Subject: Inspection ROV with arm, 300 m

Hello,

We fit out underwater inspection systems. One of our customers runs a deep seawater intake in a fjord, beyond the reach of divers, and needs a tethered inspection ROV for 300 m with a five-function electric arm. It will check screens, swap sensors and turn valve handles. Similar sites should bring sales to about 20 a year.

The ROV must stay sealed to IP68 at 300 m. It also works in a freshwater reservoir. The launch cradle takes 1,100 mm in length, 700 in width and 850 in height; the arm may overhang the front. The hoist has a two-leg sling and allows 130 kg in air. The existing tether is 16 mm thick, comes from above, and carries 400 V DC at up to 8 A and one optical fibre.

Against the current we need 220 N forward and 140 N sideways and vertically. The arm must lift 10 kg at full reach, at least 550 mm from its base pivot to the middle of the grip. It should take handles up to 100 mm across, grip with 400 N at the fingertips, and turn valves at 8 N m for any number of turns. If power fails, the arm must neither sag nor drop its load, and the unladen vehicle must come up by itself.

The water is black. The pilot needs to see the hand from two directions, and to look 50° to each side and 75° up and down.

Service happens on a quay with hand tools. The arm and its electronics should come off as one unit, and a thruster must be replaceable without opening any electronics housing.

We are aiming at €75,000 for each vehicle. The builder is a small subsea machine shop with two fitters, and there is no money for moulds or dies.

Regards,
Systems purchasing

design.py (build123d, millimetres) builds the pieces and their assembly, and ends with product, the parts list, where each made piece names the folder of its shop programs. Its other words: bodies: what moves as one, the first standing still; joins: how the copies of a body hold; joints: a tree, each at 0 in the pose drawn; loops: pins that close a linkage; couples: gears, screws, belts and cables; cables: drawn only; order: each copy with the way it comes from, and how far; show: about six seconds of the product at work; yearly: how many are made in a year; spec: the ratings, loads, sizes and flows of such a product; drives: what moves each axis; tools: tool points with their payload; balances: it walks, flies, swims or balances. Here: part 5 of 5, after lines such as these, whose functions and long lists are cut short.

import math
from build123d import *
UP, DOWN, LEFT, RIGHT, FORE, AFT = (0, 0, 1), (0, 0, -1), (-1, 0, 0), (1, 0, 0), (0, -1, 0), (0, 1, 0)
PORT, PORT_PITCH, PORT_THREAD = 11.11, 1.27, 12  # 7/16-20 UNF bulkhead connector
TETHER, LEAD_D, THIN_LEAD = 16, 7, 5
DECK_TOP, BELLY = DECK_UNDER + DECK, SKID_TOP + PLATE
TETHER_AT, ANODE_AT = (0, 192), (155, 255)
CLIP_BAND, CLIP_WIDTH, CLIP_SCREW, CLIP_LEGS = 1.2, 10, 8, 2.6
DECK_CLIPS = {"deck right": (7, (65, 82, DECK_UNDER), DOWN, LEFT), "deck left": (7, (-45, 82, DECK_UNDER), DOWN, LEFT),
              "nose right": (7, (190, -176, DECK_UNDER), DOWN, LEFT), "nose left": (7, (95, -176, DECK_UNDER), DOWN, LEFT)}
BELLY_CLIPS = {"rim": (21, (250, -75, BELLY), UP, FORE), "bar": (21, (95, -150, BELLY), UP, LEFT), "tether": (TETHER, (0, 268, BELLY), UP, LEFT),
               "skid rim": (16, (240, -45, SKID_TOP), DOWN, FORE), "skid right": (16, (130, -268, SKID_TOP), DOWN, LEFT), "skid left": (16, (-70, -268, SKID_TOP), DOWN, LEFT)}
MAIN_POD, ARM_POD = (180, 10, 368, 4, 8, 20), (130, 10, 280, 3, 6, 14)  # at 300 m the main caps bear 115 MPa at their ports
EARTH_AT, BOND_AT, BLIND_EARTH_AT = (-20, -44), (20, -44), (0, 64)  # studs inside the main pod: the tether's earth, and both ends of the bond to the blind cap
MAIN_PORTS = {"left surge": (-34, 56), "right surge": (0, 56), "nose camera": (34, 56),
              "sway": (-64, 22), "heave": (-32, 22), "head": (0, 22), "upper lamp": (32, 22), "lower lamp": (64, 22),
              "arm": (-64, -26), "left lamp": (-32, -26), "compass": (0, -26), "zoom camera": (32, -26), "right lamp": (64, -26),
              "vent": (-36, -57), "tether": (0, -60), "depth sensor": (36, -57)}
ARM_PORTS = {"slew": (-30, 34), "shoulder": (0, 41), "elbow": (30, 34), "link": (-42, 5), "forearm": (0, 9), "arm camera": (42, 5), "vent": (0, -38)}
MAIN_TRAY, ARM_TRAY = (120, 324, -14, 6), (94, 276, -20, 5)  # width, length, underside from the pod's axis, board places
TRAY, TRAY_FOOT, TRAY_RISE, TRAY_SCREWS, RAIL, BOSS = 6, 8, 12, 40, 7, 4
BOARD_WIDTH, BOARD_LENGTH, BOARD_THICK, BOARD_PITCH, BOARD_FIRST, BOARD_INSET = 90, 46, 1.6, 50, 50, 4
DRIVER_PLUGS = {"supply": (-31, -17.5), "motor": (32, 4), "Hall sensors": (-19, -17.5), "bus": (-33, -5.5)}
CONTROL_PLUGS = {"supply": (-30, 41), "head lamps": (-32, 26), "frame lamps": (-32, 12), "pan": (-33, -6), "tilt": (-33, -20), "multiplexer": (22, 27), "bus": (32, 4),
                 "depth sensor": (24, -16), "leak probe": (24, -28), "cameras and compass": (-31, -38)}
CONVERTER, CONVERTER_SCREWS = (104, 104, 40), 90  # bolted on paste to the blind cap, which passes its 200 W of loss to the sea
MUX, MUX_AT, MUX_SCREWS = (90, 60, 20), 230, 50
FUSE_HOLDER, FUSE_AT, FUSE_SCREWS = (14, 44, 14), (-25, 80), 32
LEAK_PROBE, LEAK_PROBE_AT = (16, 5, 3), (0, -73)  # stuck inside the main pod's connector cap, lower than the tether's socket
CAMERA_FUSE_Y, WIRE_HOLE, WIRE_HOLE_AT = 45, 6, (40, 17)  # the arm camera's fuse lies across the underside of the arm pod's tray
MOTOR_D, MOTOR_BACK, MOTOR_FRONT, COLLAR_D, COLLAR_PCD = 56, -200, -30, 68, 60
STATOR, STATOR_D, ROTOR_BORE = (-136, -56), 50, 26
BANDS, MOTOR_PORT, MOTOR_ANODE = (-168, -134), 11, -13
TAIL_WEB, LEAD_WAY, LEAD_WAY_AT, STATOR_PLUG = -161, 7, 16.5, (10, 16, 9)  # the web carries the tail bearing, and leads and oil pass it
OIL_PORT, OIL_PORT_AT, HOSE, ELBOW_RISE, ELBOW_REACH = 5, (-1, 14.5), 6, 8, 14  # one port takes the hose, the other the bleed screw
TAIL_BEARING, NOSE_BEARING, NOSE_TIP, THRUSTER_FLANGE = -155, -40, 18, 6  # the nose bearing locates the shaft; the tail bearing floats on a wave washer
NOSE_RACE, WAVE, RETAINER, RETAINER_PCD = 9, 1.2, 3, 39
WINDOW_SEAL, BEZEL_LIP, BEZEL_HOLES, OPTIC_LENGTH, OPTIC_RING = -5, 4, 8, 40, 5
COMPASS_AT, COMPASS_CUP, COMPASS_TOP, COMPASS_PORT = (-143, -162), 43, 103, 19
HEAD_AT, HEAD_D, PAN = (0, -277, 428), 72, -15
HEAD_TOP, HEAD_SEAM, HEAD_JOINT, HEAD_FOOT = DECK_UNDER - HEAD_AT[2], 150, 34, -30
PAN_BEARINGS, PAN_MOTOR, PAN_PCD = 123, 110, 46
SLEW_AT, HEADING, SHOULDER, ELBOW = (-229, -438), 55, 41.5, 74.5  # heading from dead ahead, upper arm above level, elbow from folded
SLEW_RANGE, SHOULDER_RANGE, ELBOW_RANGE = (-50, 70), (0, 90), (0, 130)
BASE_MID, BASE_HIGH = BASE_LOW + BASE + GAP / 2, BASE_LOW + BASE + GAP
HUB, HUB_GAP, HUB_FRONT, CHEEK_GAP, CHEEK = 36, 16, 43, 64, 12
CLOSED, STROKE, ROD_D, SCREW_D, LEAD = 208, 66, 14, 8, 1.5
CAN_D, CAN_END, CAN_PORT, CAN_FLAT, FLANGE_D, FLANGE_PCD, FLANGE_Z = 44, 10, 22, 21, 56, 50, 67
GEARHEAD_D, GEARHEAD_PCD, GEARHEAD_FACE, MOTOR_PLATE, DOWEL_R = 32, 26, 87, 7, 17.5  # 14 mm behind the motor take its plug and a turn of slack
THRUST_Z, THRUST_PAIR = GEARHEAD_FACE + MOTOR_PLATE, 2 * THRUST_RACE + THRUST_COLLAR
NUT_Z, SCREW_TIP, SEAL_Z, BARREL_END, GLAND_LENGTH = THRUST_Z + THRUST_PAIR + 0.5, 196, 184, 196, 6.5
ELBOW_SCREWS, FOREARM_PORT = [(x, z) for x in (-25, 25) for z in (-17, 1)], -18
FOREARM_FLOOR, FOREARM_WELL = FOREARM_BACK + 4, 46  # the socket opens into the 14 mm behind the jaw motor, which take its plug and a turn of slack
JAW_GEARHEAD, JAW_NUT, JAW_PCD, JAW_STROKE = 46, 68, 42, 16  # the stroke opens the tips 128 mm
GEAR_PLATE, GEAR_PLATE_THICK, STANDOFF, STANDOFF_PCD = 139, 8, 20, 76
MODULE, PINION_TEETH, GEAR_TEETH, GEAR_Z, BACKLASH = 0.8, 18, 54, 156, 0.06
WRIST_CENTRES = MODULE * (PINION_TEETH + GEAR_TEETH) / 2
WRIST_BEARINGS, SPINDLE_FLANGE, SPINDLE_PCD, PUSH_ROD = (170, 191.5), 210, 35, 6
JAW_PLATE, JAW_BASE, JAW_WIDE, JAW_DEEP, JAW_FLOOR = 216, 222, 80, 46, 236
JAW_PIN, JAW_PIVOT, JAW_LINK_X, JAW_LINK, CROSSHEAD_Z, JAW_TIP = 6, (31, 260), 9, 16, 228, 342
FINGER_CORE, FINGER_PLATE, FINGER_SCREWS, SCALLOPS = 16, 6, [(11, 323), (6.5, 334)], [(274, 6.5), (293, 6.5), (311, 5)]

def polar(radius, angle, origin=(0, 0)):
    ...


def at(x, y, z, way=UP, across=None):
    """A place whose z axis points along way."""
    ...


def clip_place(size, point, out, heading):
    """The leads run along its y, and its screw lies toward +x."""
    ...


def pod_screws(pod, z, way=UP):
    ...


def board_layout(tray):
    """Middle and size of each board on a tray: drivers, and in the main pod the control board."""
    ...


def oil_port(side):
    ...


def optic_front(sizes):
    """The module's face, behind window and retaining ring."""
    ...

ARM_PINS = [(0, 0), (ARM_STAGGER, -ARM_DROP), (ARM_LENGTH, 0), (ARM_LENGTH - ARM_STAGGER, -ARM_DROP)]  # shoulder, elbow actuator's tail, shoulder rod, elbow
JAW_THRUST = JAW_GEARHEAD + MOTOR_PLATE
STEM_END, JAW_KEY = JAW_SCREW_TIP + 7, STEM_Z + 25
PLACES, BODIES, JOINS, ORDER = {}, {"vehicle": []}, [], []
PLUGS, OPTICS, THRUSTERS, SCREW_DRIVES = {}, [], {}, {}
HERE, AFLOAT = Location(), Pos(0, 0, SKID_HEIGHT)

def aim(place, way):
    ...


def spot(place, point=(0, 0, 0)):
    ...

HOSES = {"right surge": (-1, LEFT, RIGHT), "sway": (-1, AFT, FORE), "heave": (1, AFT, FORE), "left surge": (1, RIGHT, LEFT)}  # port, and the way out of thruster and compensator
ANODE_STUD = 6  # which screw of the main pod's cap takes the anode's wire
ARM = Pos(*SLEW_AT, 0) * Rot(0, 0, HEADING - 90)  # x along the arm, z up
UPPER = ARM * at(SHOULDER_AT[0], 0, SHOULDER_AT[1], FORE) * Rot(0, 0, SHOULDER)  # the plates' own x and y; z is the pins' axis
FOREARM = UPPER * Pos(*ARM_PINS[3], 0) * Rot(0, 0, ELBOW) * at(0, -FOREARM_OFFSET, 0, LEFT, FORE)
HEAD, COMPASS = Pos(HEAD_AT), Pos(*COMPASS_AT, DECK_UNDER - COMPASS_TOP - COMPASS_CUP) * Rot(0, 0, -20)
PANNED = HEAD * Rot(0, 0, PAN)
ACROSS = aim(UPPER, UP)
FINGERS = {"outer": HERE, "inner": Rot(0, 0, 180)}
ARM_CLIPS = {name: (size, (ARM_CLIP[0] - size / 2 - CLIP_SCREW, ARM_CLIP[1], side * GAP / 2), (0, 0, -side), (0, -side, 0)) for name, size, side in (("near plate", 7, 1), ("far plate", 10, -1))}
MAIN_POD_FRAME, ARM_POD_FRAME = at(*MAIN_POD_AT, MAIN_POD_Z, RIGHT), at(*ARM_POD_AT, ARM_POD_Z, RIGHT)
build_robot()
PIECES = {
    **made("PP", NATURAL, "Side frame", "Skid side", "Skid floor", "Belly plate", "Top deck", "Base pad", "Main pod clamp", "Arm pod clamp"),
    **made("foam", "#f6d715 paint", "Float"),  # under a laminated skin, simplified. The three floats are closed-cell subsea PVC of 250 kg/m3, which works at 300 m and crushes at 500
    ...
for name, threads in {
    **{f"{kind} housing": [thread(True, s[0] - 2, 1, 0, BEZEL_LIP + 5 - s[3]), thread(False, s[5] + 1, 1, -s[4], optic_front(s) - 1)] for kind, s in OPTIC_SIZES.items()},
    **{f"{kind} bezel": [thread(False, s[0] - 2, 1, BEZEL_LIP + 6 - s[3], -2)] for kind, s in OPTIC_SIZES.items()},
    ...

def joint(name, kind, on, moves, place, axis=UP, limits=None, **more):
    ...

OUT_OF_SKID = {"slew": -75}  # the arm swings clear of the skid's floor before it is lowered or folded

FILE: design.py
JOINTS = [
    joint("slew", "hinge", "vehicle", "slew block", ARM * Pos(0, 0, BASE_MID), UP, [v - HEADING for v in SLEW_RANGE]),
    joint("shoulder", "hinge", "slew block", "upper arm", UPPER, UP, [v - SHOULDER for v in SHOULDER_RANGE], after=OUT_OF_SKID),
    joint("elbow", "hinge", "upper arm", "forearm", UPPER * Pos(*ARM_PINS[3], 0), UP, [v - ELBOW for v in ELBOW_RANGE], after={**OUT_OF_SKID, "shoulder": 40}),
    joint("wrist", "hinge", "forearm", "wrist", FOREARM * Pos(0, 0, WRIST_BEARINGS[1])),
    joint("wrist pinion", "hinge", "forearm", "wrist pinion", FOREARM * Pos(WRIST_CENTRES, 0, GEAR_PLATE)),
    joint("jaw", "slide", "forearm", "jaw nut", FOREARM * Pos(0, 0, JAW_KEY), UP, (0, JAW_STROKE)),
    joint("jaw screw", "hinge", "forearm", "jaw screw", FOREARM * Pos(0, 0, JAW_THRUST)),
    joint("push rod", "slide", "wrist", "crosshead", FOREARM * Pos(0, 0, JAW_PLATE), UP, (0, JAW_STROKE)),
    *[joint(side + " finger", "hinge", "wrist", side + " finger", FOREARM * turn * Pos(JAW_PIVOT[0], 0, JAW_PIVOT[1]), AFT) for side, turn in FINGERS.items()],
    *[joint(side + " link", "hinge", "crosshead", side + " link", FOREARM * turn * Pos(JAW_LINK_X, 0, JAW_PIVOT[1] - JAW_LINK), AFT) for side, turn in FINGERS.items()],
    joint("pan", "hinge", "vehicle", "pan", HEAD * Pos(0, 0, HEAD_SEAM), UP, (-60 - PAN, 60 - PAN)),
    joint("tilt", "hinge", "pan", "tilt", PANNED, RIGHT, (-90, 90)),
    *[joint(name, "hinge", "vehicle", name, frame * Pos(0, 0, NOSE_BEARING)) for name, (frame, *_) in THRUSTERS.items()],
]
LOOPS = [{"between": ["jaw nut", "crosshead"], "at": spot(AFLOAT * FOREARM, (0, 0, STEM_END + 5)), "axis": aim(FOREARM, UP)},
         *[{"between": [side + " link", side + " finger"], "at": spot(AFLOAT * FOREARM * turn, (JAW_LINK_X, 0, JAW_PIVOT[1])), "axis": ACROSS} for side, turn in FINGERS.items()]]
COUPLES = [{"follows": "wrist pinion", "drive": "wrist", "ratio": -GEAR_TEETH / PINION_TEETH, "between": ["Wrist pinion-1", "Wrist gear-1"]},
           {"follows": "jaw screw", "drive": "jaw", "ratio": -360 / LEAD, "between": SCREW_DRIVES["jaw"]["pair"], "unit": True}]
for name, on, moves in (("slew", "vehicle", "slew block"), ("shoulder", "slew block", "upper arm"), ("elbow", "upper arm", "forearm")):
    drive = SCREW_DRIVES[name]
    JOINTS += [joint(name + " actuator", "hinge", on, name + " actuator", drive["frame"], AFT),
               joint(name + " rod", "slide", name + " actuator", name + " rod", drive["frame"] * Pos(0, 0, BARREL_END), UP, (-drive["out"], STROKE - drive["out"])),
               joint(name + " screw", "hinge", name + " actuator", name + " screw", drive["frame"] * Pos(0, 0, THRUST_Z))]
    LOOPS.append({"between": [name + " rod", moves], "at": spot(AFLOAT, drive["tip"]), "axis": drive["pin"]})
    COUPLES.append({"follows": name + " screw", "drive": name + " rod", "ratio": -360 / LEAD, "between": drive["pair"], "unit": True})


def way(body, frame, *points):
    return [(body, Vector(spot(AFLOAT * frame, point))) for point in points]


def tail(label, length):
    """The straight run out of a plug."""
    body, end, inside = PLUGS[label]
    return way(body, end, *[(0, 0, z) for z in sorted({-inside, 0, length})])


def cable(d, corners, finish="black rubber", widest=14):
    """A cable along corners (body, point); each bend is an arc as wide as its legs allow, up to widest diameters."""
    legs = [b[1] - a[1] for a, b in zip(corners, corners[1:])]
    slopes = [0, *[math.tan(math.radians(a.get_angle(b)) / 2) for a, b in zip(legs, legs[1:])], 0]
    radii = [leg.length / max(a + b, 1e-6) for leg, a, b in zip(legs, slopes, slopes[1:])]
    through = [(*corners[0], legs[0])]
    for k, (body, corner) in enumerate(corners[1:-1]):
        before, after, reach = legs[k].normalized(), legs[k + 1].normalized(), min(*radii[k:k + 2], widest * d) * slopes[k + 1]
        free = body != corners[k][0] and reach > 0  # where it comes onto another link, the leg and its bend hang free
        start, end = corner - before * reach, corner + after * reach
        middle = (start + end) / 2
        crown = middle + (corner - middle) / (1 + math.hypot(1, slopes[k + 1]))
        through += [(body, start, before), *[(body, crown, before + after)] * (slopes[k + 1] > 0.5)] * (not free) + [(body, end, after)]
    through = [a for k, a in enumerate(through) if not k or min((a[1] - b[1]).length for b in (through[k - 1], corners[-1])) > 1] + [(*corners[-1], legs[-1])]
    return {"d": d, "finish": finish, "through": [[body, [round(v, 2) for v in point], [round(v, 4) for v in heading.normalized()]] for body, point, heading in through]}


def clipped(name, before, after, slot=None, d=LEAD_D):
    """Points of a straight run through a P-clip; slot is the lead's angle in a bundle, from the screw's side."""
    clip = {**DECK_CLIPS, **BELLY_CLIPS, **ARM_CLIPS}[name]
    x, z = polar(0 if slot is None else (clip[0] - d) / 2, slot or 0, (0, clip[0] / 2 + CLIP_BAND))
    return [spot(clip_place(*clip), (x, y, z)) for y in sorted({-before, -CLIP_WIDTH / 2, CLIP_WIDTH / 2, after})]


def bundled(first, second, slot, after, d=LEAD_D):
    """Forward through one clip, and round the corner to the left through the next."""
    fore, across = clipped(first, 45, 5, slot, d), clipped(second, 5, after, slot, d)
    return [*fore, (fore[0][0], *across[0][1:]), *across]


def to_nose(slot, after):
    return bundled("rim", "bar", slot, after)


def to_arm(slot, d=THIN_LEAD):
    return bundled("skid rim", "skid right", slot, 5, d) + clipped("skid left", 5, 40, slot, d)


def lead(user, lane, fixed, moving=(), straight=30, d=LEAD_D, plug=None):
    """From a pod's plug, turning lane from its tail, along the frame and the moving links to the user's plug."""
    return cable(d, [*tail("pod " + user, lane), *way("vehicle", HERE, *fixed), *moving, *tail(plug or user, straight)[::-1]])


def hose(name, out, *between, home=20):
    """From the compensator to a thruster; out and home are the straight runs at its ends."""
    return cable(HOSE, [*tail("compensator " + name, out), *way("vehicle", HERE, *between), *tail(name + " oil", home)[::-1]], "#c9c2a0 plastic")


def wire(d, body, frame, *points, finish="grey plastic"):
    """A loom of several cores inside a housing."""
    return cable(d, way(body, frame, *points), finish, 3.6)


def pod_wires(frame, pod, tray, ports, drivers):
    """The looms in a pod; x runs across the tray, y along it and z up from its underside."""
    shelf, top, edge, main = frame * at(0, tray[2], 0, AFT), TRAY + BOSS + BOARD_THICK, tray[0] / 2 + 4, tray is MAIN_TRAY
    sockets = {user: (x, PORT_THREAD - pod[5], y - tray[2]) for user, (x, y) in ports.items()}
    boards = [{name: (x, middle + y, top) for name, (x, y) in (DRIVER_PLUGS if places == 1 else CONTROL_PLUGS).items()} for middle, places in board_layout(tray)]
    runs, cores = [], []

    def down_to(plug, height):
        return [(*plug[:2], height), plug]

    def out_of(user, side=0):
        """With side, it goes on round that edge of the tray."""
        x, y, z = sockets[user]
        return [(x, y, z), (x, 18, z), *[(side * edge, 40, math.copysign(15, z)), (side * edge, 72, -math.copysign(15, z))] * bool(side)]

    for k, (user, board) in enumerate(zip(drivers, boards)):
        runs += [(d, [*out_of(user), *down_to(board[plug], 34 + 5 * k)]) for d, plug in ((4, "motor"), (2.5, "Hall sensors"))]
    for plug, d, height in [("bus", 3, 26)] + [("supply", 4, 32)] * (not main):
        runs += [(d, [*down_to(a[plug], height)[::-1], *down_to(b[plug], height)]) for a, b in zip(boards, boards[1:])]
    if not main:
        runs += [(d, [*out_of("link"), *down_to(boards[0][plug], height)]) for d, plug, height in ((4, "supply", 40), (3, "bus", 46))]
        runs.append((3, [*out_of("link"), *out_of("arm camera")[::-1]]))  # video and 0 V
        z = -FUSE_HOLDER[2] / 2
        for user, side in (("link", -1), ("arm camera", 1)):  # the camera's 24 V, through its fuse
            x, y = side * WIRE_HOLE_AT[0], WIRE_HOLE_AT[1]
            cores.append(wire(1.5, "vehicle", shelf, sockets[user], (sockets[user][0], y, sockets[user][2]), (x, y, z), (x, CAMERA_FUSE_Y, z), (side * FUSE_HOLDER[1] / 2, CAMERA_FUSE_Y, z), finish="red plastic"))
    else:
        control, converter, mux_front = boards[-1], pod[2] - CONVERTER[2], MUX_AT - MUX[1] / 2
        for k, board in enumerate(boards):
            runs.append((4, [(board["supply"][0], converter, 60 - 5 * k), *down_to(board["supply"], 60 - 5 * k)]))
        (x, y), half, z = FUSE_AT, FUSE_HOLDER[1] / 2, -FUSE_HOLDER[2] / 2
        runs += [(4, [(x, converter, -30), (x, mux_front - 30, -30), (x, y + 2 * half, z), (x, y + half, z)]), (4, [*out_of("arm"), (x, y - half - 16, z), (x, y - half, z)])]
        x, y, z = sockets["tether"]
        lug = (EARTH_AT[0] + 14, 2.7, EARTH_AT[1] - tray[2])
        cores = [wire(2.5, "vehicle", shelf, (x + shift, y, z), (x + shift, MUX_AT, z), (x + 3 * shift, converter - 25, -30), (x + 3 * shift, converter, -30), finish=colour)
                 for shift, colour in ((-3, "brown plastic"), (3, "blue plastic"))]
        cores.append(wire(2, "vehicle", shelf, (x, y, z), (x, 18, z), (x + 8, 18, lug[2]), (x + 8, *lug[1:]), lug, finish="green-yellow plastic"))
        near, far = (BOND_AT[0] + 14, 2.7, BOND_AT[1] - tray[2]), (BLIND_EARTH_AT[0] + 14, pod[2] - 2.7, -BLIND_EARTH_AT[1] - tray[2])
        slack = [(48, 200, -34), (48, 290, -34), (20, 290, -46), (20, 240, -50), (-8, 240, -52), (-8, 305, -56), (30, 315, far[2])]  # lets the blind cap come off to be unplugged
        cores.append(wire(2.5, "vehicle", shelf, near, (48, *near[1:]), (48, 40, near[2]), *slack, (30, *far[1:]), far, finish="green-yellow plastic"))
        runs.append((3, [*out_of("arm", -1), (-edge, 110, 40), *down_to(boards[0]["bus"], 40)]))
        sockets["leak probe"] = (LEAK_PROBE_AT[0], LEAK_PROBE[2], LEAK_PROBE_AT[1] - tray[2])
        runs.append((2, [*out_of("leak probe", 1), (50, 130, 52), *down_to(control["leak probe"], 46)]))
        for k, (user, plug, round_edge) in enumerate([("head", "pan", 0), ("head", "tilt", 0), ("upper lamp", "head lamps", 0), ("lower lamp", "head lamps", 0), ("left lamp", "frame lamps", -1),
                                                      ("right lamp", "frame lamps", 1), ("depth sensor", "depth sensor", 1),
                                                      *[(user, "cameras and compass", side) for user, side in (("nose camera", 0), ("zoom camera", 1), ("compass", -1))]]):
            runs.append((3, [*out_of(user, round_edge), (round_edge * 50 or 5 * k - 8, 130, 58), *down_to(control[plug], 58 - 3 * k)]))
        for user, lane in (("tether", -10), ("compass", 5), ("zoom camera", 22), ("zoom camera", 34), ("arm", -40)):  # fibre, data and video; the zoom camera has both
            runs.append((3, [*out_of(user), (lane, mux_front - 40, -MUX[2] / 2), (lane, mux_front, -MUX[2] / 2)]))
        runs.append((3, [*out_of("nose camera", 1), (edge, MUX_AT - 15, -15), (MUX[0] / 2, MUX_AT - 15, -15)]))
        runs.append((3, [(MUX[0] / 2, MUX_AT, -10), (edge, MUX_AT, -10), (edge, MUX_AT, 34), *down_to(control["multiplexer"], 34)]))
    return [wire(d, "vehicle", shelf, *points) for d, points in runs] + cores


def over_shoulder(across, height, clip, slot=None, d=THIN_LEAD):
    """Across the slew axis, and in a loop over the shoulder to the clip on the inner face of an arm plate."""
    run = clipped(clip, height - 115, 20, slot, d) if clip == "near plate" else clipped(clip, 20, height - 115, slot, d)[::-1]
    return [*way("slew block", ARM, (5, across, height)), *way("upper arm", UPPER, *run)]


# Rails: the tether brings 400 V DC, 7 A, and one fibre from the surface unit, whose stop button opens the tether's contactor.
#   48 V 42 A from the converter: four driver boards in the main pod, 10 A each, each behind its own 12 A fuse.
#   24 V 20 A from the converter: control board (6 A, behind its 8 A fuse; it feeds the multiplexer through 1 A) and, through a 15 A fuse and the lead "arm", five arm driver boards (11.5 A), each behind its own 5 A fuse.
#   12 V 0.5 A and 5 V are made on the boards. Plus lies on pad 2 of every XT30, as it is marked.
#   The converter takes no current back: each driver reads its rail, and above 51 V (26 V in the arm) brakes by shorting the windings; a suppressor clamps what is left.
# Thrusters: phases and Hall sensors of each run in its own lead to its own driver board.
# Slew, shoulder, elbow: likewise, from the arm pod. Wrist and jaw share the lead "forearm". The screws lock themselves, so there are no brakes.
# The arm is driven by rate, in the pilot's view; each arm driver reads its motor's current in steps of 10 mA, and so limits force at a grip or a stop.
# Pan and tilt: motors and potentiometers, by the lead "head", to two bridges on the control board.
# Lamps: a lead each, in pairs on the control board's two dimmers. Depth sensor: a 16-bit converter on the control board, 19 mm of water a count.
# Leak probe: two cores to the control board, whose input it pulls low when wet.
# Cameras and compass: a lead each, with 24 V from the control board's 1 A fuse and a signal pair to the multiplexer; the zoom camera has a second pair, RS485 for zoom and focus.
# The arm camera's lead goes through the arm pod, where it has a 1 A fuse of its own.
# The tether's earth core ends on a stud in the main pod's connector cap, and a bond runs on to the blind cap, which carries the converter; beyond that nothing is over 48 V.
# Each lead's screen bonds its housing to the pod and so to the zinc anodes; thrusters, arm pod and arm carry anodes of their own as well.
# All driver boards share the RS485 bus and the enable line. It alone lifts their gate drivers' shutdown pins, and the control board drops it when the link fails.
ANODE_LUG = MAIN_POD_FRAME * pod_screws(MAIN_POD, MAIN_POD[5] + 2.7)[ANODE_STUD]
POLES = [(1, "red plastic"), (-1, "black plastic")]
STATOR_LEADS = [(0, LEAD_WAY_AT + 2, STATOR[0] - 5), (0, LEAD_WAY_AT + 1, TAIL_WEB - 5), (0, STATOR_PLUG[1] / 2, TAIL_WEB - 5)]
PIGTAIL = [(MOTOR_PORT, 0, MOTOR_BACK + PORT_THREAD), (MOTOR_PORT, 0, -164), (5, 22, -168), (-11, 14, -180), (-7, -17, -184), (0, -20, TAIL_WEB - 5),
           (0, -STATOR_PLUG[1] / 2, TAIL_WEB - 5)]  # its turn of slack lets the cap stand 60 mm off
CABLES = [
    cable(TETHER, [*tail("pod tether", 54), *way("vehicle", HERE, (255, 268, 345), (135, 268, 345), *clipped("tether", 40, 62), (-62, 268, 440), (*TETHER_AT, 540), (*TETHER_AT, 786),
                                                  (0, 350, 738), (0, 450, 640), (0, 470, 420))], "yellow plastic", 3.6),
    lead("left surge", 25, clipped("deck right", 161, 5) + clipped("deck left", 5, 30), straight=25),
    lead("right surge", 33, [(234, -35, 465), (175, -35, 530)]),
    lead("nose camera", 41, [(242, -40, 461), *clipped("nose right", 52, 5), *clipped("nose left", 5, 45)], straight=46),
    lead("sway", 25, [(226, -12, 440)], straight=70),
    lead("heave", 33, [(234, -70, 400)]),
    lead("head", 41, [(242, 80, 427), *to_nose(0, 30), (20, -95, 330), (-35, -95, 376)], straight=75),
    lead("upper lamp", 49, [(250, 90, 427), *to_nose(60, 40), (-60, -70, 325), (-190, -100, 330)], straight=45),
    lead("lower lamp", 57, [(258, 90, 427), *to_nose(120, 40), (0, -185, 255), (-70, -110, 205), (-120, -140, 245)], straight=44),
    lead("left lamp", 33, [*to_nose(300, 40), (-30, -140, 300), (-150, -125, 300)], straight=44),
    lead("compass", 41, [(242, 65, 379), *to_nose(None, 80), (-60, -150, 350)], straight=50),
    lead("zoom camera", 49, [*clipped("rim", 45, 93, 240), (195, -168, 306), (165, -110, 205), (140, -180, 200)], straight=50),
    lead("right lamp", 57, [(258, 100, 379), *clipped("rim", 45, 165, 180), (156, -240, 309)], straight=44),
    lead("arm", 25, [(226, 10, 375), (203, -25, 295), (203, -25, 150), (236, 20, 120)], straight=24, plug="pod link"),
    lead("slew", 22, [*to_arm(200), (-150, -170, 225), (-175, -140, 160)], straight=65, d=THIN_LEAD),
    # The next four lie in a bight behind the tie rod, which pays out as the arm slews to the left
    lead("shoulder", 30, [*to_arm(270), (-210, -300, 275), (-165, -305, 185)], way("slew block", ARM, (5, 0, 205)) + way("shoulder actuator", ARM, (78, 0, 222)), 18, THIN_LEAD),
    lead("elbow", 38, [*to_arm(340), (-220, -310, 275), (-225, -310, 235), (-125, -305, 200)], over_shoulder(25, 195, "far plate", 180), 22, THIN_LEAD),
    lead("arm camera", 44, [(256, 95, 140), *to_arm(45), (-185, -330, 275), (-210, -315, 245), (-90, -275, 195)],
         [*over_shoulder(32, 205, "far plate", 0), *way("upper arm", UPPER, (135, -30, -37), (150, -36, 37), (200, -92, 38), (232, -104, 74)),
          *way("forearm", FOREARM, (-42, 78, 35), (-50, 72, -47), (0, 30, -54))], 26, THIN_LEAD),
    lead("forearm", 34, [(246, 80, 144), *to_arm(125, LEAD_D), (-160, -255, 250), (-240, -290, 200)], over_shoulder(-26, 200, "near plate", d=LEAD_D) + way("upper arm", UPPER, (150, -100, 37), (225, -126, 56)), 16),
    *pod_wires(MAIN_POD_FRAME, MAIN_POD, MAIN_TRAY, MAIN_PORTS, list(THRUSTERS)),
    *pod_wires(ARM_POD_FRAME, ARM_POD, ARM_TRAY, ARM_PORTS, ["slew", "shoulder", "elbow", "forearm", "forearm"]),
    hose("left surge", 35, home=35), hose("right surge", 35, home=35), hose("sway", 25), hose("heave", 22, (-13, 30, 490), home=50),
    *[wire(3, "vehicle", frame, *points) for frame, *_ in THRUSTERS.values() for points in (STATOR_LEADS, PIGTAIL)],
    *[wire(3, body, frame, (0, 0, PORT_THREAD - sizes[1]), (0, 0, optic_front(sizes) - OPTIC_LENGTH)) for body, frame, sizes in OPTICS],
    *[wire(2.5, name + " actuator", SCREW_DRIVES[name]["frame"], (CAN_FLAT - 4, 0, CAN_PORT), (8, 0, CAN_PORT), (-10, 0, CAN_END + 6), (-10, 0, GEARHEAD_FACE - 60)) for name in ("slew", "shoulder", "elbow")],
    *[wire(2.5, "forearm", FOREARM, (side * 2, CHEEK_GAP / 2 - PORT_THREAD, FOREARM_PORT - 2), (side * 2, 12, FOREARM_PORT - 2), (side * 17, 4, FOREARM_FLOOR + 4),
           (side * 6, -10, FOREARM_FLOOR + 4), (side * 6, -10, JAW_GEARHEAD - 60)) for side in (-1, 1)],  # the jaw motor's phases and Hall sensors
    *[wire(2.5, "forearm", FOREARM, (x, CHEEK_GAP / 2 - PORT_THREAD, FOREARM_PORT + 1), (x, y, FOREARM_PORT + 1), (20, y - 7, FOREARM_PORT + 1), (20, y - 7, 30), (33, y - 7, 44), (33, y - 7, GEAR_PLATE - 80))
      for x, y in ((-1.5, 7), (1.5, 11))],  # and the wrist motor's
    *[wire(2, "pan", PANNED, (-2, side * 2, HEAD_FOOT + PORT_THREAD), (-2, side * 2, -14), finish=colour) for side, colour in POLES],
    *[wire(2, "pan", PANNED, (1, side, HEAD_FOOT + PORT_THREAD), *[(x, side * x, z) for x, z in ((3, -16), (13, -16), (13, 45), (7, 56), (7, PAN_MOTOR - 48))], finish=colour) for side, colour in POLES],
    wire(2, "vehicle", COMPASS, (COMPASS_PORT - 1, 0, PORT_THREAD), (COMPASS_PORT - 1, 0, 38), (15, 0, 42)),
    cable(2.5, way("vehicle", ANODE_LUG, (14, 0, 0), (30, 0, 0)) + way("vehicle", Pos(*ANODE_AT, BELLY + 6), (0, -35, 0), (0, -20, 0))),
]

# From each thruster's hose elbow, past the stator, to the open nose bearing; it goes on between the balls to the face seal.
OIL_WAYS = [{"of": "oil", "bar": 0.7, "in": spot(AFLOAT * frame * oil_port(HOSES[name][0]), (0, 0, 2)), "out": spot(AFLOAT * frame, (0, 12, NOSE_BEARING - RETAINER - 4))} for name, (frame, *_) in THRUSTERS.items()]

# Each screw drive gives 2.3 N m x 2 pi x 0.39 / 1.5 mm = 3700 N at 3.2 mm/s, and its driver cuts off a tenth above that.
# An arm joint is rated on the shortest lever of its range (17, 27 and 14.5 mm), and its speed holds on the longest.
# The jaw's 3700 N gives each finger 1850 N x 22 / 82 mm = 500 N at its tip.
product = {
    "name": "Inspection ROV with five-function electric arm",
    "yearly": 20,
    "pieces": PIECES,
    "bodies": BODIES,
    "joins": JOINS,  # glue on a thread is locking compound, which every screw in metal takes too
    "joints": JOINTS,
    "loops": LOOPS,
    "couples": COUPLES,
    "drives": [
        *[{"joint": name, "by": SCREW_DRIVES[name]["motor"], "rated": rated, "peak": round(1.1 * rated), "speed": speed} for name, rated, speed in (("slew", 63, 5), ("shoulder", 100, 4), ("elbow", 53, 5), ("jaw", 3700, 3.2))],
        {"joint": "wrist", "by": ["Wrist gearmotor-1", "Wrist gearmotor shaft-1"], "rated": 10.3, "peak": 12, "speed": 330},
        {"joint": "pan", "by": ["Pan gearmotor-1", "Pan gearmotor shaft-1"], "rated": 3, "peak": 4.5, "speed": 30},
        {"joint": "tilt", "by": ["Tilt gearmotor-1", "Tilt gearmotor output-1"], "rated": 3, "peak": 4.5, "speed": 24},
        *[{"joint": name, "by": parts, "rated": 1.8, "peak": 2.1, "speed": 13200} for name, (_, *parts) in THRUSTERS.items()],  # about 165 N of thrust each
    ],
    "tools": [{"on": "Jaw head-1", "at": spot(AFLOAT * FOREARM, (0, 0, SCALLOPS[1][0])), "payload_kg": 10}],
    "balances": True,  # it swims
    "cables": CABLES,
    "order": ORDER,
    "show": [
        {"move": {"pan": 35, "tilt": 20, "shoulder": 10, "elbow": 35, "slew": -20, **{name: 720 for name in THRUSTERS}}, "seconds": 1.5},
        {"move": {"slew": -65, "jaw": JAW_STROKE, "wrist": 90, "pan": -10, **{name: 1440 for name in THRUSTERS}}, "seconds": 1.5},
        {"move": {"shoulder": -10, "elbow": 50, "tilt": 35}, "seconds": 1},
        {"move": {"jaw": 2}, "seconds": 0.7},
        {"move": {"shoulder": 25, "elbow": 10, "wrist": 360, "tilt": 10, **{name: 2160 for name in THRUSTERS}}, "seconds": 1.5},
    ],
    "spec": {"grams": 97500, "volts": 400, "ip": 68, "flows": OIL_WAYS},
}
